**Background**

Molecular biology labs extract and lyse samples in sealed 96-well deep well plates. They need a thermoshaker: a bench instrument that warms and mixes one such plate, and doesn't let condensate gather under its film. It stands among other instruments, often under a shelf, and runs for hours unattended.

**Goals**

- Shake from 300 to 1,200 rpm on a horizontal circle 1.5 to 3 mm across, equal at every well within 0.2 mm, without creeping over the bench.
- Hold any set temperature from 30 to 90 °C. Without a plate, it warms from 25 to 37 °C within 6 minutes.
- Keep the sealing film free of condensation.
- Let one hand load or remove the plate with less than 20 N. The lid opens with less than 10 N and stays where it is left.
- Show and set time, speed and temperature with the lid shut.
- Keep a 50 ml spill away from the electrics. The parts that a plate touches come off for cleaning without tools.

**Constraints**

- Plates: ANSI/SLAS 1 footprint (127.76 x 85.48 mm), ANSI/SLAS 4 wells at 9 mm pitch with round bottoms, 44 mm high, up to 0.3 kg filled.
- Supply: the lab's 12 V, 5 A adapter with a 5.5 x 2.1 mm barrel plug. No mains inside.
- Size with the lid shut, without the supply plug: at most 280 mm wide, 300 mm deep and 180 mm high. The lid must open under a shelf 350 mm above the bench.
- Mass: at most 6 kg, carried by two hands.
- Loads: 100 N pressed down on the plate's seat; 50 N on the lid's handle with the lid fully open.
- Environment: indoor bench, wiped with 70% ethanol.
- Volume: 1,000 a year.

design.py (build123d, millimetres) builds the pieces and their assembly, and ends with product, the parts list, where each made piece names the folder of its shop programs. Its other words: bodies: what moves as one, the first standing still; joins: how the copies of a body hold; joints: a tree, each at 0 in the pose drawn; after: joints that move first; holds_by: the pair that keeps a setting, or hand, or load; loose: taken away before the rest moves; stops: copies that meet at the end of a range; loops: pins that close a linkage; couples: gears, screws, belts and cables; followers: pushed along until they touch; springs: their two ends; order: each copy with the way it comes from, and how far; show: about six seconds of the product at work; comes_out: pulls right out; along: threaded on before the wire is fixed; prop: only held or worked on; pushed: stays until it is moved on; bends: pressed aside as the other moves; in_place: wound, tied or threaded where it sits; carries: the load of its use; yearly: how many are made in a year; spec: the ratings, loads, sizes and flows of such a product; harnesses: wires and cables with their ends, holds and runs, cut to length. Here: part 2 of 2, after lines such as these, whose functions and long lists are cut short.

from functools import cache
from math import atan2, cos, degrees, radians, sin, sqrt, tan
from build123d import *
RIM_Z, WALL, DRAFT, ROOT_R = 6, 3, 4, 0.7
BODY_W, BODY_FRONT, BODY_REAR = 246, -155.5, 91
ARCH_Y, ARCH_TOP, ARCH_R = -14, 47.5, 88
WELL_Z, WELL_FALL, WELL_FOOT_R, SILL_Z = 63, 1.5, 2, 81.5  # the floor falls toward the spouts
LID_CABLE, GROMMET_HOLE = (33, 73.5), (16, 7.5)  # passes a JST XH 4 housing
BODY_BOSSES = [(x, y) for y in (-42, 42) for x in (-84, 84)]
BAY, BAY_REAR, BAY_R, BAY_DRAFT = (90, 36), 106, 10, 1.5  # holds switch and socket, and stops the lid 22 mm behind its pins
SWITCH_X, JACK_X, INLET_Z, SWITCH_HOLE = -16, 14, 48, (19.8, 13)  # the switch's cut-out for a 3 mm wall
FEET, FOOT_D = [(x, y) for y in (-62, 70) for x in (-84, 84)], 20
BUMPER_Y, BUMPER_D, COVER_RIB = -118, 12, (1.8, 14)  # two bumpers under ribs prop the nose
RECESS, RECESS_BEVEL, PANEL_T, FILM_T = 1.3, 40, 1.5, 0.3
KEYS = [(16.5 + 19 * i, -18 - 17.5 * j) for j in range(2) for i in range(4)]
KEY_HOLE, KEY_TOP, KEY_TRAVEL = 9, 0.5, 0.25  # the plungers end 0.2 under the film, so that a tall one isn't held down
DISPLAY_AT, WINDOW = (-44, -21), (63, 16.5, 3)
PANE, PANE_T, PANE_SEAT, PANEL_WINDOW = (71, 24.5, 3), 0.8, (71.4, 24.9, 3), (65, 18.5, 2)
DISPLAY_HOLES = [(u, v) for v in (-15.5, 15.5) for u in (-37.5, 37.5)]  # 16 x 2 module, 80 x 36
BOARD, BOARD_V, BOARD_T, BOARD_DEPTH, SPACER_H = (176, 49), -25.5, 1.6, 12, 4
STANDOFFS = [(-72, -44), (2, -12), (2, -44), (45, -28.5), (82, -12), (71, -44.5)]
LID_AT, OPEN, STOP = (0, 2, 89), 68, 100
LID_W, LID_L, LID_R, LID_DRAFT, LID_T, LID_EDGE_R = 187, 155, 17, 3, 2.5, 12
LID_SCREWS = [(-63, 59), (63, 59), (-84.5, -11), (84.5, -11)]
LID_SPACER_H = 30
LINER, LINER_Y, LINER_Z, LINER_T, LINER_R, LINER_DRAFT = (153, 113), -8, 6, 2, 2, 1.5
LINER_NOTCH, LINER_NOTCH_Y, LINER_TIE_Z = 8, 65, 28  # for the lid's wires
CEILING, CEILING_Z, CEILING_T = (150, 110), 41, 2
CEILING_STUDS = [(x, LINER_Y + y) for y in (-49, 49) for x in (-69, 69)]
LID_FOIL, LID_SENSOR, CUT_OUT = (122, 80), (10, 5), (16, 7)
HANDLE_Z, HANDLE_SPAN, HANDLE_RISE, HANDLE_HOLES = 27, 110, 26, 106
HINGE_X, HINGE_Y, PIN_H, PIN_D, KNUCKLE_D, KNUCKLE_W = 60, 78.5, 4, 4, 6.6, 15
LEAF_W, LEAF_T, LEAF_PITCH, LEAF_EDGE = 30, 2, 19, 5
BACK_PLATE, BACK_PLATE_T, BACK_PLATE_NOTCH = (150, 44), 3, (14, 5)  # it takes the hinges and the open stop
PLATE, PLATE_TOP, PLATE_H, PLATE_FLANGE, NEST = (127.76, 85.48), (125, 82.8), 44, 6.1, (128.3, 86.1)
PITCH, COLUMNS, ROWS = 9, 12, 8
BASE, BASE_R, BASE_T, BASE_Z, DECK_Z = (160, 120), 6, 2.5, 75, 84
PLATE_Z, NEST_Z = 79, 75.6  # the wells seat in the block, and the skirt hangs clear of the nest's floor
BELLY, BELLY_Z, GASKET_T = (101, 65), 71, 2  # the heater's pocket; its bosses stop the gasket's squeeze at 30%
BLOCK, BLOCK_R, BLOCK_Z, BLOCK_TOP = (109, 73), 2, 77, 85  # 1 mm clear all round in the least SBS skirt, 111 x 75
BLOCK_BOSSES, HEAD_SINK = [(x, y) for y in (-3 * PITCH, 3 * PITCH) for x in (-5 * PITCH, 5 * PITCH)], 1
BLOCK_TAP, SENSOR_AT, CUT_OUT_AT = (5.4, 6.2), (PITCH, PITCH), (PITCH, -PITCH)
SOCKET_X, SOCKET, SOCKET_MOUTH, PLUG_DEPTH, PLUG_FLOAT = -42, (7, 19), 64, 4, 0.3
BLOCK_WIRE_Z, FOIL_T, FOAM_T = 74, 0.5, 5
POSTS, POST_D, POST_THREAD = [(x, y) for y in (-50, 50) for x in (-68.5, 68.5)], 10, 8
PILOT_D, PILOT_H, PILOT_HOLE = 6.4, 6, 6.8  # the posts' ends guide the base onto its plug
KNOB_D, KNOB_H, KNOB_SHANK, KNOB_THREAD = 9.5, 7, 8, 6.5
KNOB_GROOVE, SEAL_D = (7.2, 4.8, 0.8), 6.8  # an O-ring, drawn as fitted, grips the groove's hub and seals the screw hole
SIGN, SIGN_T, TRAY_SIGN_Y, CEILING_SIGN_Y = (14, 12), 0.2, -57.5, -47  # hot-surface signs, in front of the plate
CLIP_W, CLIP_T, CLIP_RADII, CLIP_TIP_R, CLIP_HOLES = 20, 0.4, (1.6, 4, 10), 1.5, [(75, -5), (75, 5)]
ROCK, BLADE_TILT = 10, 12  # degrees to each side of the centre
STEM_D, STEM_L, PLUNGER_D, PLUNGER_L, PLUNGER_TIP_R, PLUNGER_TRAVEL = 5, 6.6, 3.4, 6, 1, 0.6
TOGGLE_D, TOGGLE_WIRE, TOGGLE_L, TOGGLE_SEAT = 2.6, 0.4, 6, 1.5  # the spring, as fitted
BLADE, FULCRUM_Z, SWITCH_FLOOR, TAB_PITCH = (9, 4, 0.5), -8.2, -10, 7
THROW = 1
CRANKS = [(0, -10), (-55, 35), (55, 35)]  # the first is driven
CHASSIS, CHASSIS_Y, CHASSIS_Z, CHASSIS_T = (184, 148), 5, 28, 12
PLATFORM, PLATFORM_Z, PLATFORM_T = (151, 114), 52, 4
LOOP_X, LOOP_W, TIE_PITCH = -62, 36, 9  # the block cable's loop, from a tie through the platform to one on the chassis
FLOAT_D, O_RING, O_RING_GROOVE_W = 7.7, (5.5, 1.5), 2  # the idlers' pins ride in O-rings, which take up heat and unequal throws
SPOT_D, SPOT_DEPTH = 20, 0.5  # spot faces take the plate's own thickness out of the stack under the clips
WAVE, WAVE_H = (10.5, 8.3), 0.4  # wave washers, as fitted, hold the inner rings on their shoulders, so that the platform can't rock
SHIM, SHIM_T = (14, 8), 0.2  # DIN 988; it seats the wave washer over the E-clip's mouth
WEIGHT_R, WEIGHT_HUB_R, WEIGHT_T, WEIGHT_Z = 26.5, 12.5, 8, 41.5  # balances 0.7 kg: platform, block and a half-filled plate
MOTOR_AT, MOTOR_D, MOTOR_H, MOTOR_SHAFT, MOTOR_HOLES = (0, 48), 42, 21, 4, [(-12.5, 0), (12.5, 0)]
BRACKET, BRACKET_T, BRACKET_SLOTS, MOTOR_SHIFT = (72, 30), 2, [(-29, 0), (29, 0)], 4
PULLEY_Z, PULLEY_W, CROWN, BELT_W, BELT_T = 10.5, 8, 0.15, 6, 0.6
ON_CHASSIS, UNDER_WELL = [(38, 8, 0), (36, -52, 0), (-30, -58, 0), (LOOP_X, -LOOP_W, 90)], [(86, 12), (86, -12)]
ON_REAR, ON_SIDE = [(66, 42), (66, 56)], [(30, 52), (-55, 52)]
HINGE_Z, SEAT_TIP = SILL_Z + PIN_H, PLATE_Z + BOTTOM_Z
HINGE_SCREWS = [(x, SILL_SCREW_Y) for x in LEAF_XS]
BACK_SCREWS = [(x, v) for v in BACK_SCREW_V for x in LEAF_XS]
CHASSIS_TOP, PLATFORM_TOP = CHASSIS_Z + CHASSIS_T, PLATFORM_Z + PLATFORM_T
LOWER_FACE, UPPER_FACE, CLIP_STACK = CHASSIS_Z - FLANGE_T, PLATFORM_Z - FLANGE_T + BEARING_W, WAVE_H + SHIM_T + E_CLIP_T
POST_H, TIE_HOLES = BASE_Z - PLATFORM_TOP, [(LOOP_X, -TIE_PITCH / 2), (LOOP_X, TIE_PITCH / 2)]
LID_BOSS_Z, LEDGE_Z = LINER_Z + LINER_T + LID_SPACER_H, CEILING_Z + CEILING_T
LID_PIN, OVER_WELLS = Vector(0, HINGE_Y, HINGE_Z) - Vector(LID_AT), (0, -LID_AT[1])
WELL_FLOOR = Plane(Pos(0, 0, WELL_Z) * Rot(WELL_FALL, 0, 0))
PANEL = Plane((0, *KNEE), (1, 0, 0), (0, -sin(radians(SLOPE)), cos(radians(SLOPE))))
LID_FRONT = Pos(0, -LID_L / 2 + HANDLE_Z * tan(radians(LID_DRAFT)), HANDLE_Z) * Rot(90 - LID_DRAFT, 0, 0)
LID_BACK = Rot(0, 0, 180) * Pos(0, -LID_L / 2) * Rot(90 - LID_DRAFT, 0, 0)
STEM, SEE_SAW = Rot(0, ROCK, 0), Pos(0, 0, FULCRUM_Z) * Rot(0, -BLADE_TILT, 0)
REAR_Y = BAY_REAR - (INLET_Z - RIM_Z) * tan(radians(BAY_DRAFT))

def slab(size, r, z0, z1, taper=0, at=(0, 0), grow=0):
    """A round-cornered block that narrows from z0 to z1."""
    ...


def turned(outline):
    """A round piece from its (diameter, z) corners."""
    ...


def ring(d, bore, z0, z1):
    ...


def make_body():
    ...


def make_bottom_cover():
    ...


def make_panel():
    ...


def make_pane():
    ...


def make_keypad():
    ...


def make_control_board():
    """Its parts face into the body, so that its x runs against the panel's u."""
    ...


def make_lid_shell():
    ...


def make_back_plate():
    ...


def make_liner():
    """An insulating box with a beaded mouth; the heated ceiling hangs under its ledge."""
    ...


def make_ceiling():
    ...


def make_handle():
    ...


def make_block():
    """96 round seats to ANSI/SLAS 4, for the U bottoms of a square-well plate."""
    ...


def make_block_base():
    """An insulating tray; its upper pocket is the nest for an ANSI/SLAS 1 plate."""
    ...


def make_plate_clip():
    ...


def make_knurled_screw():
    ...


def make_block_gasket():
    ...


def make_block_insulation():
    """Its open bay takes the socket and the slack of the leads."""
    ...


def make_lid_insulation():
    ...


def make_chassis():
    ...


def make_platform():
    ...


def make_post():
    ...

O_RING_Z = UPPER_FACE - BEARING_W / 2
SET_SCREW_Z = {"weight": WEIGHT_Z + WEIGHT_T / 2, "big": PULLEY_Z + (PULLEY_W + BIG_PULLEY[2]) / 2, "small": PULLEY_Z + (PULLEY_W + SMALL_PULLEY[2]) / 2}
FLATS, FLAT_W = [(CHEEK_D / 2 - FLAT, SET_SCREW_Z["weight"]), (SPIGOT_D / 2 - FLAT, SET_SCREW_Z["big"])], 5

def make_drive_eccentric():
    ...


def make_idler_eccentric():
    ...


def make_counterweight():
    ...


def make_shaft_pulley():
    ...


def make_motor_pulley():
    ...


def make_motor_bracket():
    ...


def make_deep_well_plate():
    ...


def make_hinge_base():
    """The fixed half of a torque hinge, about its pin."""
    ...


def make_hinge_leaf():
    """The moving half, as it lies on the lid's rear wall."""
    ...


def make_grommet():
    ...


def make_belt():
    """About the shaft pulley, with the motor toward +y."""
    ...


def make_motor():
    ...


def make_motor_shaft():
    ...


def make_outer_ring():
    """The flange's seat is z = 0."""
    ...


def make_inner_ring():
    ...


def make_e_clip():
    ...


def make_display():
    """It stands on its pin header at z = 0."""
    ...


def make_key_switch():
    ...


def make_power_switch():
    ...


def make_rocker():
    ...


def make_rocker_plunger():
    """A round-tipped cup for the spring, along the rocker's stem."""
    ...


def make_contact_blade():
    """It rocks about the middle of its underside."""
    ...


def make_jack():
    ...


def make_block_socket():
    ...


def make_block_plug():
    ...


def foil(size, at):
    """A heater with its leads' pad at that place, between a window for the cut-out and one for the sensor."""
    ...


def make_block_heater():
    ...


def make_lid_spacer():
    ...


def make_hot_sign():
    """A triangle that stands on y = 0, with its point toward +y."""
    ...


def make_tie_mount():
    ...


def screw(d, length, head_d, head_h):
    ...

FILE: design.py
def nut(d, flats, h):
    with BuildPart() as p:
        with BuildSketch():
            RegularPolygon(flats / 2, 6, major_radius=False)
            Circle(d / 2, mode=Mode.SUBTRACT)
        extrude(amount=h)
    return p.part


# Places
FLIP = Rot(180, 0, 0)
HINGE = Pos(0, HINGE_Y, HINGE_Z)
LID = HINGE * Rot(-OPEN, 0, 0) * HINGE.inverse() * Pos(LID_AT)
CEILING_BACK = LID * Pos(*OVER_WELLS, LEDGE_Z)
LINER_TIE = LID * Pos(LID_CABLE[0], LINER_Y + LINER[1] / 2 + LINER_T, LINER_Z) * Rot(LINER_DRAFT - 90, 0, 0) * Pos(0, LINER_Z - LINER_TIE_Z)
BODY_TIES = [*[WELL_FLOOR.location * Pos(*at, -WALL) * FLIP for at in UNDER_WELL],
             *[Pos(x, BODY_REAR - WALL, RIM_Z) * Rot(90 + DRAFT, 0, 90) * Pos(up, 0) for x, up in ON_REAR],
             *[Pos(BODY_W / 2 - WALL, y, RIM_Z) * Rot(0, -90 - DRAFT, 0) * Pos(up, 0) for y, up in ON_SIDE]]
TIES = [*[Pos(x, y, CHASSIS_TOP) * Rot(0, 0, turn) for x, y, turn in ON_CHASSIS], *BODY_TIES, LINER_TIE]
ORBIT = Pos(THROW, 0)
FACE = PANEL.location
LCD = FACE * Pos(*DISPLAY_AT, -BOARD_DEPTH)
SWITCH, JACK = [Pos(x, REAR_Y, INLET_Z) * Rot(BAY_DRAFT - 90, 0, 0) for x in (SWITCH_X, JACK_X)]
TOGGLE = SWITCH * STEM * Pos(0, 0, TOGGLE_SEAT) * FLIP
MOTOR = Pos(*MOTOR_AT, CHASSIS_Z)
BEARINGS = [Pos(*at) * seat for at in CRANKS for seat in (Pos(0, 0, CHASSIS_Z), Pos(0, 0, CHASSIS_TOP - SPOT_DEPTH) * FLIP, Pos(THROW, 0, PLATFORM_Z))]
RETAINERS = [Pos(*at) * face for at in CRANKS for face in (Pos(0, 0, LOWER_FACE) * FLIP, Pos(THROW, 0, UPPER_FACE))]
CLIPS = [ORBIT * Pos(0, 0, DECK_Z) * Rot(0, 0, turn) for turn in (180, 0)]

if __name__ == "__main__":
    m3x6, m3x8, m3x10 = [screw(3, length, 5.7, 1.65) for length in (6, 8, 10)]
    m4x10, m4x20, m4x30 = [screw(4, length, 7.6, 2.2) for length in (10, 20, 30)]
    outer_ring, inner_ring, e_clip, key_switch = make_outer_ring(), make_inner_ring(), make_e_clip(), make_key_switch()
    foot = turned([(9, 0), (FOOT_D - 2, 0), (FOOT_D, RIM_Z), (4.2, RIM_Z), (4.2, 3.5), (9, 3.5)])
    countersunk = turned([(0, -12), (3, -12), (3, -1.85), (6.7, 0), (0, 0)])
    cut_out, washer, lock_nut = slab(CUT_OUT, 1, 0, 4), ring(7, 3.2, 0, 0.5), nut(3, 5.5, 2.4) + ring(5, 3, 2.4, 4)
    assembly = Compound(children=[
        Location() * make_body(),  # Body-1
        Location() * make_bottom_cover(),  # Bottom cover-1
        *[Pos(*at) * foot for at in FEET],  # Foot
        *[Pos(x, BUMPER_Y, RIM_Z) * turned([(0, -RIM_Z), (BUMPER_D - 2, -RIM_Z), (BUMPER_D, 0), (0, 0)]) for x, _ in FEET[:2]],  # Bumper
        *[Pos(*at, 3.5) * FLIP * m4x30 for at in FEET],  # Cover screw
        *[Pos(*at, CHASSIS_TOP) * FLIP * ring(5, 4, -8, 0) for at in BODY_BOSSES],  # Body insert
        *[Pos(*at, CHASSIS_Z) * FLIP * m4x20 for at in BODY_BOSSES],  # Chassis screw
        SWITCH * make_power_switch(),  # Power switch-1
        SWITCH * make_rocker(),  # Rocker-1
        SWITCH * STEM * make_rocker_plunger(),  # Rocker plunger-1
        TOGGLE * ring(TOGGLE_D, TOGGLE_D - 2 * TOGGLE_WIRE, 0, TOGGLE_L),  # Rocker spring-1
        SWITCH * SEE_SAW * make_contact_blade(),  # Contact blade-1
        JACK * make_jack(),  # Supply socket-1
        JACK * Pos(0, 0, -WALL - 4) * nut(8, 13, 4),  # Socket nut-1
        Pos(*LID_CABLE, SILL_Z) * make_grommet(),  # Grommet-1

        FACE * Pos(0, 0, -PANEL_T) * make_panel(),  # Panel-1
        FACE * Pos(*DISPLAY_AT, -PANE_T) * make_pane(),  # Pane-1
        FACE * make_keypad(),  # Keypad-1
        *[FACE * Pos(*at) * FLIP * ring(4.2, 3, 0, BOARD_DEPTH) for at in STANDOFFS],  # Standoff
        FACE * Pos(0, 0, -BOARD_DEPTH) * Rot(0, 180, 0) * make_control_board(),  # Control board-1
        *[FACE * Pos(*at, -BOARD_DEPTH - BOARD_T) * FLIP * m3x6 for at in STANDOFFS],  # Board screw
        *[FACE * Pos(*at, -BOARD_DEPTH) * key_switch for at in KEYS],  # Key switch
        *[FACE * Pos(*at) * ring(3.5, 0, 1 - BOARD_DEPTH, KEY_TOP) for at in KEYS],  # Key plunger
        LCD * make_display(),  # Display-1
        *[LCD * Pos(*at) * ring(5, 2.7, 0, SPACER_H) for at in DISPLAY_HOLES],  # Display spacer
        *[LCD * Pos(*at, SPACER_H + BOARD_T) * screw(2.5, 10, 4.7, 1.3) for at in DISPLAY_HOLES],  # Display screw
        *[LCD * Pos(*at, -BOARD_T - 2) * nut(2.5, 5, 2) for at in DISPLAY_HOLES],  # Display nut

        Pos(0, 0, CHASSIS_Z) * make_chassis(),  # Chassis-1
        *[at * outer_ring for at in BEARINGS],  # Bearing outer
        *[at * inner_ring for at in BEARINGS],  # Bearing inner
        Pos(*CRANKS[0]) * make_drive_eccentric(),  # Drive eccentric-1
        *[Pos(*at) * make_idler_eccentric() for at in CRANKS[1:]],  # Idler eccentric
        *[ORBIT * Pos(*at, O_RING_Z) * Torus(sum(O_RING) / 2, O_RING[1] / 2) for at in CRANKS[1:]],  # O-ring
        *[at * ring(*WAVE, 0, WAVE_H) for at in RETAINERS],  # Wave washer
        *[at * Pos(0, 0, WAVE_H) * ring(*SHIM, 0, SHIM_T) for at in RETAINERS],  # Shim
        *[at * Pos(0, 0, WAVE_H + SHIM_T) * e_clip for at in RETAINERS],  # E-clip
        Pos(*CRANKS[0], WEIGHT_Z) * make_counterweight(),  # Counterweight-1
        Pos(*CRANKS[0], PULLEY_Z) * make_shaft_pulley(),  # Shaft pulley-1
        *[Pos(*CRANKS[0]) * Pos(x + 6, 0, z) * Rot(0, 90, 0) * ring(4, 0, -6, 0) for x, z in FLATS],  # Set screw
        MOTOR * make_motor(),  # Motor-1
        MOTOR * make_motor_shaft(),  # Motor shaft-1
        MOTOR * Pos(0, 0, -BRACKET_T) * make_motor_bracket(),  # Motor bracket-1
        *[MOTOR * Pos(*at, -BRACKET_T) * FLIP * m3x6 for at in MOTOR_HOLES],  # Motor screw
        *[MOTOR * Pos(*at, -BRACKET_T) * FLIP * m4x10 for at in BRACKET_SLOTS],  # Bracket screw
        Pos(*MOTOR_AT, PULLEY_Z) * make_motor_pulley(),  # Motor pulley-1
        Pos(*MOTOR_AT) * Pos(MOTOR_SHAFT / 2 + 3.5, 0, SET_SCREW_Z["small"]) * Rot(0, 90, 0) * ring(3, 0, -4, 0),  # Motor set screw-1
        Pos(*CRANKS[0], PULLEY_Z + (PULLEY_W - BELT_W) / 2) * make_belt(),  # Belt-1
        *[at * make_tie_mount() for at in TIES],  # Tie mount
        ORBIT * Pos(0, 0, PLATFORM_Z) * make_platform(),  # Platform-1
        *[ORBIT * Pos(*at, PLATFORM_TOP) * make_post() for at in POSTS],  # Post
        *[ORBIT * Pos(*at, PLATFORM_Z) * FLIP * m4x10 for at in POSTS],  # Post screw
        ORBIT * Pos(SOCKET_X, 0) * make_block_plug(),  # Block plug-1

        ORBIT * make_block_base(),  # Block base-1
        ORBIT * make_block(),  # Block-1
        *[ORBIT * Pos(*at, BELLY_Z - BASE_T + HEAD_SINK + 0.05) * FLIP * countersunk for at in BLOCK_BOSSES],  # Block screw
        ORBIT * Pos(0, 0, BLOCK_Z) * FLIP * make_block_heater(),  # Block heater-1
        ORBIT * Pos(*CUT_OUT_AT, BLOCK_Z) * FLIP * cut_out,  # Cut-out-1
        ORBIT * Pos(*SENSOR_AT, BLOCK_Z) * turned([(0, -4), (5, -4), (5, 0), (2.4, 0), (2.4, 6), (0, 6)]),  # Block sensor-1
        ORBIT * Pos(0, 0, BELLY_Z) * make_block_insulation(),  # Block insulation-1
        ORBIT * Pos(0, 0, NEST_Z) * make_block_gasket(),  # Block gasket-1
        ORBIT * Pos(SOCKET_X, 0) * make_block_socket(),  # Block socket-1
        *[at * make_plate_clip() for at in CLIPS],  # Plate clip
        *[clip * Pos(*at, CLIP_T) * screw(2.9, 6.5, 5.5, 2.4) for clip in CLIPS for at in CLIP_HOLES],  # Clip screw
        ORBIT * Pos(0, TRAY_SIGN_Y, DECK_Z) * make_hot_sign(),  # Hot sign-1
        *[ORBIT * Pos(*at, DECK_Z) * make_knurled_screw() for at in POSTS],  # Knurled screw
        *[ORBIT * Pos(*at, DECK_Z) * ring(SEAL_D, KNOB_GROOVE[1], 0, KNOB_GROOVE[2]) for at in POSTS],  # Screw seal
        ORBIT * Pos(0, 0, PLATE_Z) * make_deep_well_plate(),  # Deep well plate-1

        LID * make_lid_shell(),  # Lid shell-1
        LID * LID_BACK * Pos(0, 0, -LID_T - BACK_PLATE_T) * make_back_plate(),  # Back plate-1
        *[LID * LID_BACK * Pos(*at) * washer for at in BACK_SCREWS[4:]],  # Back washer
        *[LID * LID_BACK * Pos(*at, 0.5) * m3x6 for at in BACK_SCREWS[4:]],  # Back screw
        LID * make_liner(),  # Liner-1
        LID * Pos(0, 0, CEILING_Z) * make_ceiling(),  # Ceiling-1
        LID * Pos(0, CEILING_SIGN_Y, CEILING_Z) * FLIP * make_hot_sign(),  # Hot sign-2
        *[LID * Pos(*at, CEILING_Z) * ring(3, 0, 0, 8) for at in CEILING_STUDS],  # Ceiling stud
        *[LID * Pos(*at, LEDGE_Z + LINER_T) * washer for at in CEILING_STUDS],  # Ceiling washer
        *[LID * Pos(*at, LEDGE_Z + LINER_T + 0.5) * nut(3, 5.5, 2.4) for at in CEILING_STUDS],  # Ceiling nut
        *[LID * Pos(*at, LID_BOSS_Z) * FLIP * ring(4, 3, -5, 0) for at in LID_SCREWS],  # Lid insert
        *[LID * Pos(*at, LINER_Z + LINER_T) * make_lid_spacer() for at in LID_SCREWS],  # Lid spacer
        *[LID * Pos(*at, LINER_Z) * FLIP * m3x8 for at in LID_SCREWS],  # Lid screw
        LID * LID_FRONT * make_handle(),  # Handle-1
        *[LID * LID_FRONT * Pos(s * HANDLE_HOLES / 2, 0, -LID_T - 0.5) * washer for s in (-1, 1)],  # Handle washer
        *[LID * LID_FRONT * Pos(s * HANDLE_HOLES / 2, 0, -LID_T - 0.5) * FLIP * m3x6 for s in (-1, 1)],  # Handle screw
        CEILING_BACK * foil(LID_FOIL, (0, 0)),  # Lid heater-1
        CEILING_BACK * Pos(0, 0, FOIL_T) * make_lid_insulation(),  # Lid insulation-1
        CEILING_BACK * Pos(0, -PITCH) * cut_out,  # Cut-out-2
        CEILING_BACK * Pos(0, PITCH) * slab(LID_SENSOR, 1, 0, 3),  # Lid sensor-1
        *[HINGE * Pos(x, 0) * make_hinge_base() for x in (-HINGE_X, HINGE_X)],  # Hinge base
        *[LID * Pos(x, 0) * LID_BACK * make_hinge_leaf() for x in (-HINGE_X, HINGE_X)],  # Hinge leaf
        *[LID * LID_BACK * Pos(*at, LEAF_T) * m3x8 for at in BACK_SCREWS[:4]],  # Leaf screw
        *[Pos(*at, SILL_Z + LEAF_T) * m3x10 for at in HINGE_SCREWS],  # Hinge screw
        *[Pos(*at, SILL_Z - WALL) * FLIP * washer for at in HINGE_SCREWS],  # Hinge washer
        *[Pos(*at, SILL_Z - WALL - 0.5) * FLIP * lock_nut for at in HINGE_SCREWS],  # Hinge nut
    ])


def each(name, *numbers):
    """Copies by number; one number means all up to it."""
    return [f"{name}-{n}" for n in (numbers if len(numbers) > 1 else range(1, numbers[0] + 1))]


def retainers(*numbers):
    return [copy for name in ("Wave washer", "Shim", "E-clip") for copy in each(name, *numbers)]


def point(place, *at):
    return [round(v, 3) for v in (place * Pos(*at)).position]


def way(place, *along):
    return [round(v, 5) for v in (place * Pos(*along)).position - place.position]


def made(name, material, finish, **more):
    return {name: {"folder": name.lower().replace(" ", "_"), "material": material, "finish": finish, **more}}


def put(copies, origin, travel=30):
    return {"put": [copies] if isinstance(copies, str) else copies, "from": origin, "travel": travel}


def spindle(name, on, at):
    return {"name": name, "type": "hinge", "on": on, "moves": name, "at": at, "axis": ABOVE}


def lead(on, place, at, out, by="lead", **more):
    return {"on": on, "by": by, "at": point(place, *at), "out": way(place, *out), "row": way(place, out[1], out[0], 0), "pitch": 2.5, **more}


def tie(n, **more):
    return {"tie": f"Tie mount-{n}", "at": point(TIES[n - 1], 0, 0, 5.6), "along": way(TIES[n - 1], *FORE), **more}


def header(ref, **more):
    return {"board": "Control board-1", "ref": ref, **more}


def act(name, joint, grip, at, by, curve, source="worked"):
    return {"act": name, "joint": joint, "from": curve[0][0], "to": curve[-1][0], "grip": grip, "at": at, "hold": "Body-1",
            "by": by, "curve": curve, "source": source}


ABOVE, BELOW, LEFT, RIGHT, FORE, AFT = [0, 0, 1], [0, 0, -1], [-1, 0, 0], [1, 0, 0], [0, -1, 0], [0, 1, 0]
PANEL_OUT, PANEL_IN, LID_UP, LID_DOWN = way(FACE, *ABOVE), way(FACE, *BELOW), way(LID, *ABOVE), way(LID, *BELOW)
LID_OUT = way(LID * LID_BACK, *ABOVE)
BEARING, MOTOR_UNIT = "flanged ball bearing F688ZZ", "flat brushless motor 12 V 7 W 3600 rpm with driver and speed signal"
KEY_UNIT, SWITCH_UNIT = "tactile switch 6x6x12.5, 1.6 N", "snap-in rocker switch 10 A, 4 N, with toggle spring 0.4 x 2.6, free length 8.5, 3 N/mm"
HINGE_UNIT = "stainless torque hinge 30 x 26, 0.25 N m"
RUN_KEY = KEYS[3]
CHASSIS_MOUNTS, BODY_MOUNTS = each("Tie mount", 4), each("Tie mount", *range(5, 11))
GRIP, PLATE_SIDE = point(LID * LID_FRONT, 0, 0, HANDLE_RISE), point(ORBIT, 0, -PLATE_TOP[1] / 2, PLATE_Z + PLATE_H - 10)
BRAKES = [[f"Hinge base-{n}", f"Hinge leaf-{n}"] for n in (1, 2)]
CLIPPED = [[clip, "Deep well plate-1"] for clip in each("Plate clip", 2)]
CLICK = ["Rocker plunger-1", "Contact blade-1"]
BLOCK_WIRES = [("V_BLOCK", "cut-out.1", "AWG24 red silicone", 2.3), ("SAFE", "cut-out.2", "AWG24 orange silicone", 2.3),
               ("SAFE", "heater.1", "AWG24 orange silicone", 2.3), ("BLOCK", "heater.2", "AWG24 blue silicone", 2.3),
               ("GND", "sensor.1", "AWG26 black silicone"), ("T_BLOCK", "sensor.2", "AWG26 white silicone")]

product = {
    "name": "Deep well plate thermoshaker",
    "yearly": 1000,
    "pieces": {
        **made("Body", "PC-ABS", "#e2e2e0 plastic"),
        **made("Bottom cover", "PC-ABS", "#e2e2e0 plastic"),
        **made("Lid shell", "PC-ABS", "#e2e2e0 plastic"),
        **made("Back plate", "mild steel S235", "#262626 paint"),
        **made("Liner", "PBT-GF30", "black plastic"),
        **made("Ceiling", "aluminium 5052-H32", "#262626 paint"),
        **made("Handle", "stainless steel 304", "polished stainless steel"),
        **made("Panel", "aluminium 5052-H32", "aluminium"),
        **made("Pane", "PC", "clear"),
        **made("Keypad", "PET", "#5080d8 plastic"),
        **made("Control board", "FR4", "green plastic"),
        **made("Chassis", "mild steel S235", "zinc steel"),
        **made("Platform", "aluminium 6061-T6", "aluminium"),
        **made("Drive eccentric", "alloy steel 42CrMo4", "blackened steel"),
        **made("Idler eccentric", "alloy steel 42CrMo4", "blackened steel"),
        **made("Counterweight", "mild steel S235", "zinc steel"),
        **made("Shaft pulley", "aluminium 6061-T6", "aluminium"),
        **made("Motor pulley", "aluminium 6061-T6", "aluminium"),
        **made("Motor bracket", "steel DC01", "zinc steel"),
        **made("Post", "stainless steel 303", "stainless steel",
               threads=[{"male": False, "d": 4, "pitch": 0.7, "from": [0, 0, a], "to": [0, 0, a + b]} for a, b in ((0, POST_THREAD), (POST_H + PILOT_H, -POST_THREAD))]),
        **made("Block", "aluminium 6061-T6", "black anodised aluminium"),
        **made("Block base", "PBT-GF30", "black plastic"),
        **made("Plate clip", "stainless spring steel 301", "blackened steel", flexible=True),
        **made("Knurled screw", "stainless steel 303", "blackened steel",
               threads=[{"male": True, "d": 4, "pitch": 0.7, "from": [0, 0, -KNOB_SHANK], "to": [0, 0, KNOB_THREAD - KNOB_SHANK]}]),
        **made("Block gasket", "foam", "black foam"),  # closed-cell silicone sponge with an adhesive back
        **made("Block insulation", "foam", "grey foam"),  # melamine foam
        **made("Lid insulation", "foam", "grey foam"),  # melamine foam
        "Deep well plate": {"bought": "deep well plate 96 x 2.2 ml", "material": "PP medical", "finish": "#f0f0f0 plastic", "grams": 80, "prop": True},
        "Motor": {"bought": MOTOR_UNIT, "finish": "zinc steel", "grams": 110,
                  "threads": [{"male": False, "d": 3, "pitch": 0.5, "from": [*at, 0], "to": [*at, 5]} for at in MOTOR_HOLES]},
        "Motor shaft": {"bought": MOTOR_UNIT, "finish": "steel", "grams": 4},
        "Belt": {"bought": "endless flat belt 190 x 6 x 0.6, stretched 9%", "material": "rubber CR", "finish": "black rubber"},
        "Bearing outer": {"bought": BEARING, "material": "bearing steel 100Cr6", "finish": "steel"},
        "Bearing inner": {"bought": BEARING, "material": "bearing steel 100Cr6", "finish": "steel"},
        "Display": {"bought": "LCD module 16x2, 5 V 0.01 W, with pin header", "finish": "#35503a plastic", "grams": 25},
        "Key switch": {"bought": KEY_UNIT, "finish": "black plastic", "grams": 0.3},
        "Key plunger": {"bought": KEY_UNIT, "finish": "black plastic", "grams": 0.1},
        "Power switch": {"bought": SWITCH_UNIT, "material": "PA6", "finish": "black plastic", "grams": 4},
        "Rocker": {"bought": SWITCH_UNIT, "material": "PA6", "finish": "black plastic", "grams": 1},
        "Rocker plunger": {"bought": SWITCH_UNIT, "material": "PA6", "finish": "white plastic"},
        "Contact blade": {"bought": SWITCH_UNIT, "material": "brass C260", "finish": "silver"},
        "Rocker spring": {"bought": SWITCH_UNIT, "material": "spring steel", "finish": "steel"},
        "Supply socket": {"bought": "JACK 5.5x2.1"},  # for a current-limited 12 V 5 A adapter, which isn't drawn
        "Socket nut": {"bought": "ISO4035 M8x1"},
        "Block socket": {"bought": "snap-in blind-mate socket 6-pin 2.5 pitch, 3 A a pin", "material": "PA6", "finish": "black plastic", "grams": 2},
        "Block plug": {"bought": "floating snap-in blind-mate plug 6-pin 2.5 pitch with crimped leads, 3 A a pin", "material": "PA6", "finish": "black plastic", "grams": 2},
        "Block heater": {"bought": "adhesive foil heater 12 V 27 W", "material": "polyimide", "finish": "#b5651d plastic", "grams": 6},
        "Lid heater": {"bought": "adhesive foil heater 12 V 23 W", "material": "polyimide", "finish": "#b5651d plastic", "grams": 8},
        "Cut-out": {"bought": "bimetal thermal cut-out 120 C 5 A", "finish": "white plastic", "grams": 2},
        "Block sensor": {"bought": "NTC thermistor probe 10k", "finish": "black plastic", "grams": 0.3},
        "Lid sensor": {"bought": "NTC surface thermistor 10k", "finish": "black plastic", "grams": 0.3},
        "Foot": {"bought": "screw-on rubber foot 20 x 6", "material": "rubber", "finish": "black rubber"},  # its screw bears on a moulded-in steel washer
        "Tie mount": {"bought": "adhesive cable tie mount 12.5, heat-stabilised, to 120 C", "material": "PA6", "finish": "white plastic"},
        "Bumper": {"bought": "FOOT 12x6"},
        "Grommet": {"bought": "split oval grommet for a 16 x 7.5 hole in 3 mm, bore 4", "material": "rubber EPDM", "finish": "black rubber"},
        "O-ring": {"bought": "ORING 5.5x1.5", "material": "rubber NBR"},  # 90 Shore A, so that the load can't twist the platform
        "Screw seal": {"bought": "O-ring 4.5 x 1", "material": "rubber EPDM", "finish": "black rubber"},
        "Hot sign": {"bought": "self-adhesive hot-surface sign W017, 14 wide, to 120 C", "material": "polyimide", "finish": "#f2c200 plastic", "grams": 0.03},
        "Hinge base": {"bought": HINGE_UNIT, "material": "stainless steel 304", "finish": "black paint"},
        "Hinge leaf": {"bought": HINGE_UNIT, "material": "stainless steel 304", "finish": "black paint"},
        "Display spacer": {"bought": "nylon spacer 2.7 x 5 x 4", "material": "PA6", "finish": "white plastic"},
        "Standoff": {"bought": "STANDOFF M3x12"},
        "Body insert": {"bought": "INSERT M4x8"},
        "Lid insert": {"bought": "INSERT M3x5"},
        "Lid spacer": {"bought": "hex spacer M3x30 male-female", "material": "stainless steel 303", "finish": "stainless steel", "threads": [
            {"male": False, "d": 3, "pitch": 0.5, "from": [0, 0, 0], "to": [0, 0, 8]},
            {"male": True, "d": 3, "pitch": 0.5, "from": [0, 0, LID_SPACER_H], "to": [0, 0, LID_SPACER_H + 6]}]},
        "Wave washer": {"bought": "split wave washer 8.3 x 10.5 x 0.2, 3 waves, free height 0.8, 22 N at 0.4", "material": "spring steel", "finish": "blackened steel"},
        "Shim": {"bought": "shim washer DIN 988 8x14x0.2", "material": "steel DC01", "finish": "steel"},
        "E-clip": {"bought": "DIN6799 6"},
        "Ceiling stud": {"bought": "STUD M3x8", "finish": "#262626 paint"},
        "Ceiling washer": {"bought": "ISO7089 M3"},
        "Ceiling nut": {"bought": "ISO4032 M3"},
        "Back screw": {"bought": "ISO7380 M3x6", "finish": "stainless steel"},
        "Back washer": {"bought": "ISO7089 M3", "finish": "stainless steel"},
        "Leaf screw": {"bought": "ISO7380 M3x8", "finish": "stainless steel"},
        "Cover screw": {"bought": "ISO7380 M4x30"},
        "Chassis screw": {"bought": "ISO7380 M4x20"},
        "Bracket screw": {"bought": "ISO7380 M4x10"},
        "Post screw": {"bought": "ISO7380 M4x10"},
        "Board screw": {"bought": "ISO7380 M3x6"},
        "Motor screw": {"bought": "ISO7380 M3x6"},
        "Handle screw": {"bought": "ISO7380 M3x6"},
        "Handle washer": {"bought": "ISO7089 M3"},
        "Hinge screw": {"bought": "ISO7380 M3x10", "finish": "stainless steel"},
        "Hinge washer": {"bought": "ISO7089 M3"},
        "Hinge nut": {"bought": "ISO10511 M3"},
        "Lid screw": {"bought": "ISO7380 M3x8", "finish": "blackened steel"},
        "Display screw": {"bought": "ISO7380 M2.5x10"},
        "Display nut": {"bought": "ISO4032 M2.5"},
        "Block screw": {"bought": "ISO10642 M3x12"},
        "Clip screw": {"bought": "TAPPING 2.9x6.5", "finish": "blackened steel"},
        "Set screw": {"bought": "ISO4026 M4x6"},
        "Motor set screw": {"bought": "ISO4026 M3x4"},
    },
    "bodies": {
        "frame": ["Body-1"],
        "lid": ["Lid shell-1", "Back plate-1", "Liner-1", "Ceiling-1", "Handle-1", "Lid heater-1", "Lid insulation-1", "Cut-out-2", "Lid sensor-1",
                "Hot sign-2", "Tie mount-11", *each("Hinge leaf", 2), *each("Leaf screw", 4), *each("Back screw", 4), *each("Back washer", 4),
                *each("Ceiling stud", 4), *each("Ceiling washer", 4), *each("Ceiling nut", 4),
                *each("Lid insert", 4), *each("Lid spacer", 4), *each("Lid screw", 4), *each("Handle washer", 2), *each("Handle screw", 2)],
        "motor": ["Motor shaft-1", "Motor pulley-1", "Motor set screw-1"],
        "crank": ["Drive eccentric-1", "Counterweight-1", "Shaft pulley-1", *each("Set screw", 2), *each("Bearing inner", 3), *retainers(1, 2)],
        "left idler": ["Idler eccentric-1", "O-ring-1", *each("Bearing inner", 4, 5, 6), *retainers(3, 4)],
        "right idler": ["Idler eccentric-2", "O-ring-2", *each("Bearing inner", 7, 8, 9), *retainers(5, 6)],
        "platform": ["Platform-1", *each("Bearing outer", 3, 6, 9), *each("Post", 4), *each("Post screw", 4), "Block base-1", "Block-1",
                     *each("Block screw", 4), "Block heater-1", "Cut-out-1", "Block sensor-1", "Block insulation-1", "Block socket-1",
                     "Block gasket-1", "Block plug-1", *each("Plate clip", 2), *each("Clip screw", 4), *each("Knurled screw", 2, 3, 4),
                     *each("Screw seal", 2, 3, 4), "Hot sign-1"],
        "knurled screw": ["Knurled screw-1", "Screw seal-1"],  # all four undo; block and base then lift off the posts and the plug
        "plate": ["Deep well plate-1"],
        "rocker": ["Rocker-1", "Rocker spring-1"],
        "rocker plunger": ["Rocker plunger-1"],
        "contact blade": ["Contact blade-1"],
        **{f"key {n}": [f"Key plunger-{n}"] for n in range(1, len(KEYS) + 1)},
    },
    "joins": [  # all machine and set screws but the knurled ones carry a nylon locking patch, which no join names
        *[[copy, "Body-1", "press"] for copy in each("Body insert", 4)],  # knurled and heat-set
        *[[copy, "Lid shell-1", "press"] for copy in each("Lid insert", 4)],  # knurled and heat-set
        *[[copy, "Panel-1", "press"] for copy in each("Standoff", len(STANDOFFS))],  # clinched
        *[[copy, "Ceiling-1", "press"] for copy in each("Ceiling stud", 4)],  # clinched flush
        ["Ceiling-1", "Liner-1", "glue"],  # a bead of silicone seals it; the nuts carry it
        *[[copy, "Chassis-1", "glue"] for copy in each("Bearing outer", 1, 2, 4, 5, 7, 8)],  # retaining compound
        *[[copy, "Platform-1", "glue"] for copy in each("Bearing outer", 3, 6, 9)],
        *[[copy, "Bottom cover-1", "glue"] for copy in each("Bumper", 2)],
        *[[copy, "Control board-1", "solder"] for copy in ["Display-1", *each("Key switch", len(KEYS))]],
        *[[copy, "Chassis-1", "glue"] for copy in CHASSIS_MOUNTS], *[[copy, "Body-1", "glue"] for copy in BODY_MOUNTS],
        *[[copy, "Block-1", "glue"] for copy in ("Block heater-1", "Cut-out-1", "Block sensor-1")],  # heat-conducting silicone, good to 200 C
        *[[copy, "Ceiling-1", "glue"] for copy in ("Lid heater-1", "Cut-out-2", "Lid sensor-1")],
        ["Lid insulation-1", "Lid heater-1", "glue"], ["Tie mount-11", "Liner-1", "glue"], ["Block gasket-1", "Block base-1", "glue"],
        ["Hot sign-1", "Block base-1", "glue"], ["Hot sign-2", "Ceiling-1", "glue"],
        *[[f"Screw seal-{n}", f"Knurled screw-{n}", "press"] for n in range(1, 5)],  # stretched over the groove's hub
        ["Panel-1", "Body-1", "glue"], ["Keypad-1", "Panel-1", "glue"], ["Pane-1", "Keypad-1", "glue"],  # elastic acrylic tape
        ["Power switch-1", "Body-1", "snap"], ["Block socket-1", "Block base-1", "snap"], ["Block plug-1", "Platform-1", "snap"],
    ],
    "joints": [
        {"name": "lid", "type": "hinge", "on": "frame", "moves": "lid", "at": [0, HINGE_Y, HINGE_Z], "axis": LEFT,
         "range": [-OPEN, STOP - OPEN], "holds_by": BRAKES[0]},
        spindle("motor", "frame", [*MOTOR_AT, CHASSIS_Z]),
        *[spindle(name, "frame", [*at, CHASSIS_TOP]) for name, at in zip(("crank", "left idler", "right idler"), CRANKS)],
        spindle("platform", "crank", point(ORBIT, *CRANKS[0], PLATFORM_Z)),
        {"name": "plate", "type": "slide", "on": "platform", "moves": "plate", "at": [THROW, 0, PLATE_Z], "axis": ABOVE,
         "range": [0, 200], "loose": True, "after": {"lid": STOP - OPEN}},
        {"name": "knurled screw", "type": "screw", "on": "platform", "moves": "knurled screw", "at": point(ORBIT, *POSTS[0], DECK_Z), "axis": ABOVE,
         "pitch": 0.7, "range": [0, 2580], "comes_out": True},
        {"name": "rocker", "type": "hinge", "on": "frame", "moves": "rocker", "at": point(SWITCH, 0, 0, 0), "axis": way(SWITCH, *FORE),
         "range": [0, 2 * ROCK], "holds_by": CLICK},
        {"name": "rocker plunger", "type": "slide", "on": "rocker", "moves": "rocker plunger", "at": point(TOGGLE, 0, 0, TOGGLE_L), "axis": way(TOGGLE, *BELOW),
         "range": [0, PLUNGER_TRAVEL]},
        {"name": "contact blade", "type": "hinge", "on": "frame", "moves": "contact blade", "at": point(SWITCH, 0, 0, FULCRUM_Z), "axis": way(SWITCH, *AFT),
         "range": [0, 2 * BLADE_TILT]},
        *[{"name": f"key {n}", "type": "slide", "on": "frame", "moves": f"key {n}", "at": point(FACE, *at, 2 - BOARD_DEPTH), "axis": PANEL_IN,
           "range": [0, KEY_TRAVEL]} for n, at in enumerate(KEYS, 1)],
    ],
    "stops": [{"joint": "lid", "at": -OPEN, "between": ["Lid shell-1", "Body-1"]},
              {"joint": "lid", "at": STOP - OPEN, "between": ["Lid shell-1", "Body-1"]},
              *[{"joint": "contact blade", "at": at, "between": ["Contact blade-1", "Power switch-1"]} for at in (0, 2 * BLADE_TILT)]],
    "loops": [{"between": ["platform", name], "at": point(ORBIT, *at, PLATFORM_Z), "axis": ABOVE} for name, at in zip(("left idler", "right idler"), CRANKS[1:])],
    "couples": [{"follows": "crank", "drive": "motor", "between": ["Shaft pulley-1", "Motor pulley-1"], "belt": "Belt-1"}],
    "followers": [{"joint": "rocker plunger", "between": CLICK, "toward": -1}, {"joint": "contact blade", "between": ["Contact blade-1", "Rocker-1"], "pushed": True}],
    "springs": [{"copy": "Rocker spring-1", "from": ["rocker", point(TOGGLE, 0, 0, 0)], "to": ["rocker plunger", point(TOGGLE, 0, 0, TOGGLE_L)]}],
    "bends": CLIPPED,

    "harnesses": [
        {"name": "Supply", "after": "Hinge nut-4",
         "ends": {"jack": lead("Supply socket-1", JACK, (0, 0, -13), BELOW, "solder", row=RIGHT, pitch=4),
                  "switch": lead("Power switch-1", SWITCH, (0, 0, -17), BELOW, "solder", row=RIGHT, pitch=7), "board": header("J1")},
         "holds": {"fork": {"at": [36, 77, INLET_Z], "along": RIGHT}, "rear": tie(7), "side": tie(9), "front": tie(10)},
         "runs": [["jack", 30, "fork", 32, "rear", 80, "side", 88, "front", 65, "board"], ["switch", 65, "fork"]],
         "wires": [["DC IN", "jack.1", "switch.1", "AWG20 red", 4.8], ["+12V", "switch.2", "board.1", "AWG20 red", 4.8],
                   ["RETURN", "jack.2", "board.2", "AWG20 black", 4.8]]},
        {"name": "Motor", "after": "Tie mount-3",
         "ends": {"motor": lead("Motor-1", MOTOR * Rot(0, 0, -45), (MOTOR_D / 2, 0, 16), RIGHT, pitch=1.5), "board": header("J4", after="Chassis screw-4")},
         "holds": {"rear": tie(1), "front": tie(2)},
         "runs": [["motor", 37, "rear", 60, "front", 39, "board"]],
         "wires": [[net, f"motor.{n}", f"board.{n}", f"AWG26 {colour}", amps] for n, (net, colour, amps) in enumerate(
             [("V_MOTOR", "red", 0.6), ("GND", "black", 0.6), ("PWM", "blue", 0.01), ("TACHO", "yellow", 0.01)], 1)]},
        {"name": "Lid", "after": "Lid insulation-1",
         "ends": {"heater": lead("Lid heater-1", CEILING_BACK, (4, 0, 2), RIGHT), "cut-out": lead("Cut-out-2", CEILING_BACK, (8, -PITCH, 2), RIGHT),
                  "sensor": lead("Lid sensor-1", CEILING_BACK, (5, PITCH, 2), RIGHT), "board": header("J3", after="Leaf screw-4")},
         "holds": {"fork": {"at": point(CEILING_BACK, 24, 0, 6), "along": RIGHT},
                   "wall": tie(11), **{name: tie(n, after="Leaf screw-4") for name, n in (("rear", 8), ("middle", 5), ("front", 6))}},
         "runs": [["heater", 21, "fork", 84, *[point(CEILING_BACK, LID_CABLE[0], y, 8) for y in (20, 50)], "wall"], ["cut-out", 20, "fork"], ["sensor", 23, "fork"],
                  {"via": ["wall", 102, point(LID, LID_CABLE[0], 68, 9), [*LID_CABLE, SILL_Z - 2], "rear"], "cover": "braid"},
                  ["rear", 85, [93, 45, 54], "middle", 25, "front", 112, [93, -45, 53], [80, -70, 50], [60, -78, 44], "board"]],
         "wires": [["V_LID", "board.1", "cut-out.1", "AWG24 red silicone", 1.9], ["LID SAFE", "cut-out.2", "heater.1", "AWG24 red silicone", 1.9],
                   ["LID", "heater.2", "board.2", "AWG24 blue silicone", 1.9],
                   ["GND", "sensor.1", "board.3", "AWG26 black silicone"], ["T_LID", "sensor.2", "board.4", "AWG26 white silicone"]]},
        {"name": "Block leads", "after": "Block gasket-1",  # soldered and sleeved while the block stands on end beside the socket
         "ends": {"socket": lead("Block socket-1", ORBIT, (SOCKET_X + 0.5, 0, BLOCK_WIRE_Z), RIGHT, "solder"),
                  "cut-out": lead("Cut-out-1", ORBIT * Pos(*CUT_OUT_AT), (-8, 0, BLOCK_WIRE_Z), LEFT),
                  "heater": lead("Block heater-1", ORBIT, (SENSOR_AT[0] - 4, 0, BLOCK_WIRE_Z), LEFT),
                  "sensor": lead("Block sensor-1", ORBIT * Pos(*SENSOR_AT), (-2.5, 0, BLOCK_WIRE_Z), LEFT, pitch=1.5)},
         "holds": {"fork": {"at": point(ORBIT, -14, 0, BLOCK_WIRE_Z - 0.3), "along": RIGHT}},
         "runs": [["socket", 52, point(ORBIT, -27, 19, BLOCK_WIRE_Z - 0.3), "fork", 20, "heater"], ["fork", 20, "cut-out"], ["fork", 25, "sensor"]],
         "wires": [[net, f"socket.{n}", end, *wire] for n, (net, end, *wire) in enumerate(BLOCK_WIRES, 1)]},
        {"name": "Block cable", "after": "Block plug-1",
         "ends": {"block": lead("Block plug-1", ORBIT, (SOCKET_X, 0, PLATFORM_Z - 1), BELOW, row=AFT), "board": header("J2", after="Chassis screw-4")},
         "holds": {"platform": {"tie": "Platform-1", "at": point(ORBIT, LOOP_X, 0, PLATFORM_Z - 2.3), "along": LEFT},
                   "chassis": tie(4, after="@platform"), "front": tie(3, after="@platform")},
         "runs": [["block", 26, "platform"],
                  {"via": ["platform", 60, [LOOP_X - LOOP_W / 2, -LOOP_W / 2, CHASSIS_TOP + 7], "chassis"], "cover": "braid"},
                  ["chassis", 42, "front", 65, "board"]],
         "wires": [[net, f"block.{n}", f"board.{n}", *wire] for n, (net, _, *wire) in enumerate(BLOCK_WIRES, 1)]},
    ],
    "order": [
        {"put": ["Body-1"]},
        put(each("Body insert", 4), BELOW, 50),
        *[{"put": [copy], "path": [way(at, 0, 0, 10), [0, 0, -70]]} for copy, at in zip(BODY_MOUNTS, BODY_TIES)],
        put(["Power switch-1", "Rocker-1", "Rocker spring-1", *CLICK], way(SWITCH, *ABOVE)),
        put("Supply socket-1", way(JACK, *ABOVE)), put("Socket nut-1", way(JACK, *BELOW), 15),
        {"group": "panel", "steps": [
            {"put": ["Panel-1"]}, put(each("Standoff", len(STANDOFFS)), PANEL_OUT), put("Pane-1", PANEL_OUT), put("Keypad-1", PANEL_OUT)]},
        put("@panel", PANEL_OUT),
        {"group": "board", "steps": [
            {"put": ["Control board-1"]},
            *[put([f"Key switch-{n}", f"Key plunger-{n}"], PANEL_OUT) for n in range(1, len(KEYS) + 1)],
            put(each("Display spacer", 4), PANEL_OUT), put("Display-1", PANEL_OUT),
            put(each("Display screw", 4), PANEL_OUT), put(each("Display nut", 4), PANEL_IN)]},
        {"put": ["@board"], "path": [way(FACE, 0, 0, -8), [0, 0, -70]]}, put(each("Board screw", len(STANDOFFS)), PANEL_IN),
        {"group": "platform", "steps": [
            {"put": ["Platform-1"]},
            *[put([f"Bearing outer-{n}", f"Bearing inner-{n}"], BELOW) for n in (3, 6, 9)],
            put(each("Post", 4), ABOVE), put(each("Post screw", 4), BELOW), put("Block plug-1", ABOVE)]},
        {"group": "drive", "steps": [
            {"put": ["Chassis-1"]},
            *[put([f"Bearing outer-{k + n}", f"Bearing inner-{k + n}"], side) for k in (0, 3, 6) for n, side in ((1, BELOW), (2, ABOVE))],
            put(["Drive eccentric-1", *each("Idler eccentric", 2)], ABOVE, 40),
            put(each("Wave washer", 1, 3, 5), BELOW), put(each("Shim", 1, 3, 5), BELOW), put(each("E-clip", 1, 3, 5), LEFT, 15),
            put("Counterweight-1", ABOVE), put("Shaft pulley-1", BELOW), put(each("Set screw", 2), RIGHT, 15),
            put("Motor bracket-1", BELOW), put(each("Bracket screw", 2), BELOW),
            put(["Motor-1", "Motor shaft-1"], ABOVE, 40), put(each("Motor screw", 2), BELOW),
            put("Motor pulley-1", BELOW), put("Motor set screw-1", RIGHT, 10),
            {"put": ["Belt-1"], "in_place": "wound"},  # endless, and stretched over the pulleys
            put(CHASSIS_MOUNTS, ABOVE), put(each("O-ring", 2), ABOVE, 10),
            put("@platform", ABOVE), put(each("Wave washer", 2, 4, 6), ABOVE, 10), put(each("Shim", 2, 4, 6), ABOVE, 10),
            {"put": each("E-clip", 2, 4, 6), "path": [[-8.7, 0, 0], [0, 0, 10]]}]},
        {"group": "liner", "steps": [
            {"put": ["Ceiling-1"]}, put(each("Ceiling stud", 4), LID_DOWN), put("Hot sign-2", LID_DOWN), put(["Lid heater-1", "Cut-out-2", "Lid sensor-1"], LID_UP),
            put("Liner-1", LID_UP, 50), put(each("Ceiling washer", 4), LID_UP), put(each("Ceiling nut", 4), LID_UP),
            put("Tie mount-11", way(LID, *AFT)), put("Lid insulation-1", LID_UP)]},
        {"group": "lid", "steps": [
            {"put": ["Lid shell-1"]}, put(each("Lid insert", 4), LID_DOWN, 50), put(each("Lid spacer", 4), LID_DOWN, 50),
            put("Back plate-1", LID_DOWN, 50), put(each("Back washer", 4), LID_OUT), put(each("Back screw", 4), LID_OUT),
            put("Handle-1", way(LID * LID_FRONT, *ABOVE)),
            put(each("Handle washer", 2), way(LID * LID_FRONT, *BELOW)), put(each("Handle screw", 2), way(LID * LID_FRONT, *BELOW)),
            put("@liner", LID_DOWN, 60), put(each("Lid screw", 4), LID_DOWN)]},
        *[put(hinge, ABOVE) for hinge in BRAKES], put(each("Hinge screw", 4), ABOVE),
        put(each("Hinge washer", 4), BELOW, 80), put(each("Hinge nut", 4), BELOW, 80),
        put("@lid", ABOVE, 60), put(each("Leaf screw", 4), LID_OUT), put("Grommet-1", BELOW, 80),
        put("@drive", BELOW, 80), put(each("Chassis screw", 4), BELOW),
        {"group": "block", "steps": [
            {"put": ["Block-1"]}, put(["Block heater-1", "Cut-out-1", "Block sensor-1"], BELOW)]},
        {"group": "base", "steps": [
            {"put": ["Block base-1"]}, put("Block socket-1", ABOVE), put("Block insulation-1", ABOVE), put("Block gasket-1", ABOVE),
            put("@block", ABOVE), put(each("Block screw", 4), BELOW), put(each("Plate clip", 2), ABOVE), put(each("Clip screw", 4), ABOVE),
            put("Hot sign-1", ABOVE)]},
        put("@base", ABOVE, 45), *[step for n in range(1, 5) for step in (
            {"group": f"screw{n}", "steps": [{"put": [f"Knurled screw-{n}"]}, put(f"Screw seal-{n}", BELOW, 15)]},
            put(f"@screw{n}", ABOVE, 20))],
        put("Bottom cover-1", BELOW, 60), put(each("Foot", 4), BELOW), put(each("Cover screw", 4), BELOW, 40), put(each("Bumper", 2), BELOW),
        put("Deep well plate-1", ABOVE, 40),
    ],
    "show": [
        {"move": {"key 4": KEY_TRAVEL}, "seconds": 0.2}, {"move": {"key 4": 0}, "seconds": 0.2},
        {"move": {"motor": 1800}, "seconds": 1, "steady": True},
        {"move": {"lid": -OPEN}, "seconds": 1.2},
        {"move": {"motor": 5400}, "seconds": 2, "steady": True},
        {"move": {"lid": 0}, "seconds": 1.2},
    ],
    "carries": [{"on": ["Block-1"], "newtons": 20}],  # a hand presses the filled plate home
    "spec": {
        "mates": [["Block base-1", "SBS nest"], ["Block-1", "pitch 9"], ["Deep well plate-1", "SBS plate"], ["Deep well plate-1", "wells 96"]],
        "wetted": ["Deep well plate-1"], "meets": ["water", "ethanol"], "range_c": [25, 100],
        "rpm": 1400, "volts": 12, "watts": 58, "hot": {"Block heater-1": 102, "Lid heater-1": 102},
        "grams": 5100,
        "loads": [{"joint": "lid", "newtons": 50}, {"on": "Block-1", "newtons": 100, "way": BELOW}],
        "acts": [
            act("switch on", "rocker", "Rocker-1", point(SWITCH, -6, 0, 4.8), ["Rocker spring-1", CLICK], [[0, 4], [8, 3], [11, 0], [12, -0.7], [2 * ROCK, -1.6]]),
            act("lid open", "lid", "Handle-1", GRIP, BRAKES, [[-OPEN, 4.9], [-34, 3.9], [0, 2.5], [STOP - OPEN, 1.2]]),
            act("plate in nest", "plate", "Deep well plate-1", PLATE_SIDE, CLIPPED,
                [[45, -0.8], [38, -0.8], [31.5, 7.8], [27, 3.8], [21, 3.8], [17, -3.9], [16, 1.7], [0, 1.7]]),
            act("lid shut", "lid", "Handle-1", GRIP, BRAKES, [[STOP - OPEN, 4.3], [0, 3.1], [-34, 1.7], [-OPEN, 0.6]]),
            act("key press", "key 4", "Key plunger-4", point(FACE, *RUN_KEY, KEY_TOP), ["the bought switch's snap dome", "the embossed film"],
                [[0, 1], [0.15, 3.4], [0.22, 2.9], [KEY_TRAVEL, 3.8]]),  # the finger first bends the film 0.2 onto the plunger
            act("plate out", "plate", "Deep well plate-1", PLATE_SIDE, CLIPPED,
                [[0, 3], [16, 3], [17, 11.2], [21, 4.9], [27, 4.9], [32, -1.3], [38, 0.8], [45, 0.8]]),
            act("undo block screw", "knurled screw", "Knurled screw-1", point(ORBIT, *POSTS[0], DECK_Z + KNOB_H / 2),
                [["Knurled screw-1", "Block base-1"]], [[0, 250], [20, 5], [2580, 5]]),
            {"act": "lift", "mate": "bench", "from": 0, "to": 50, "grip": "Body-1", "at": [BODY_W / 2 - 4, ARCH_Y, ARCH_TOP],
             "by": ["weight"], "curve": [[0, 46], [50, 46]], "source": "worked"},  # two hands share this, one in each scoop
        ],
    },
}
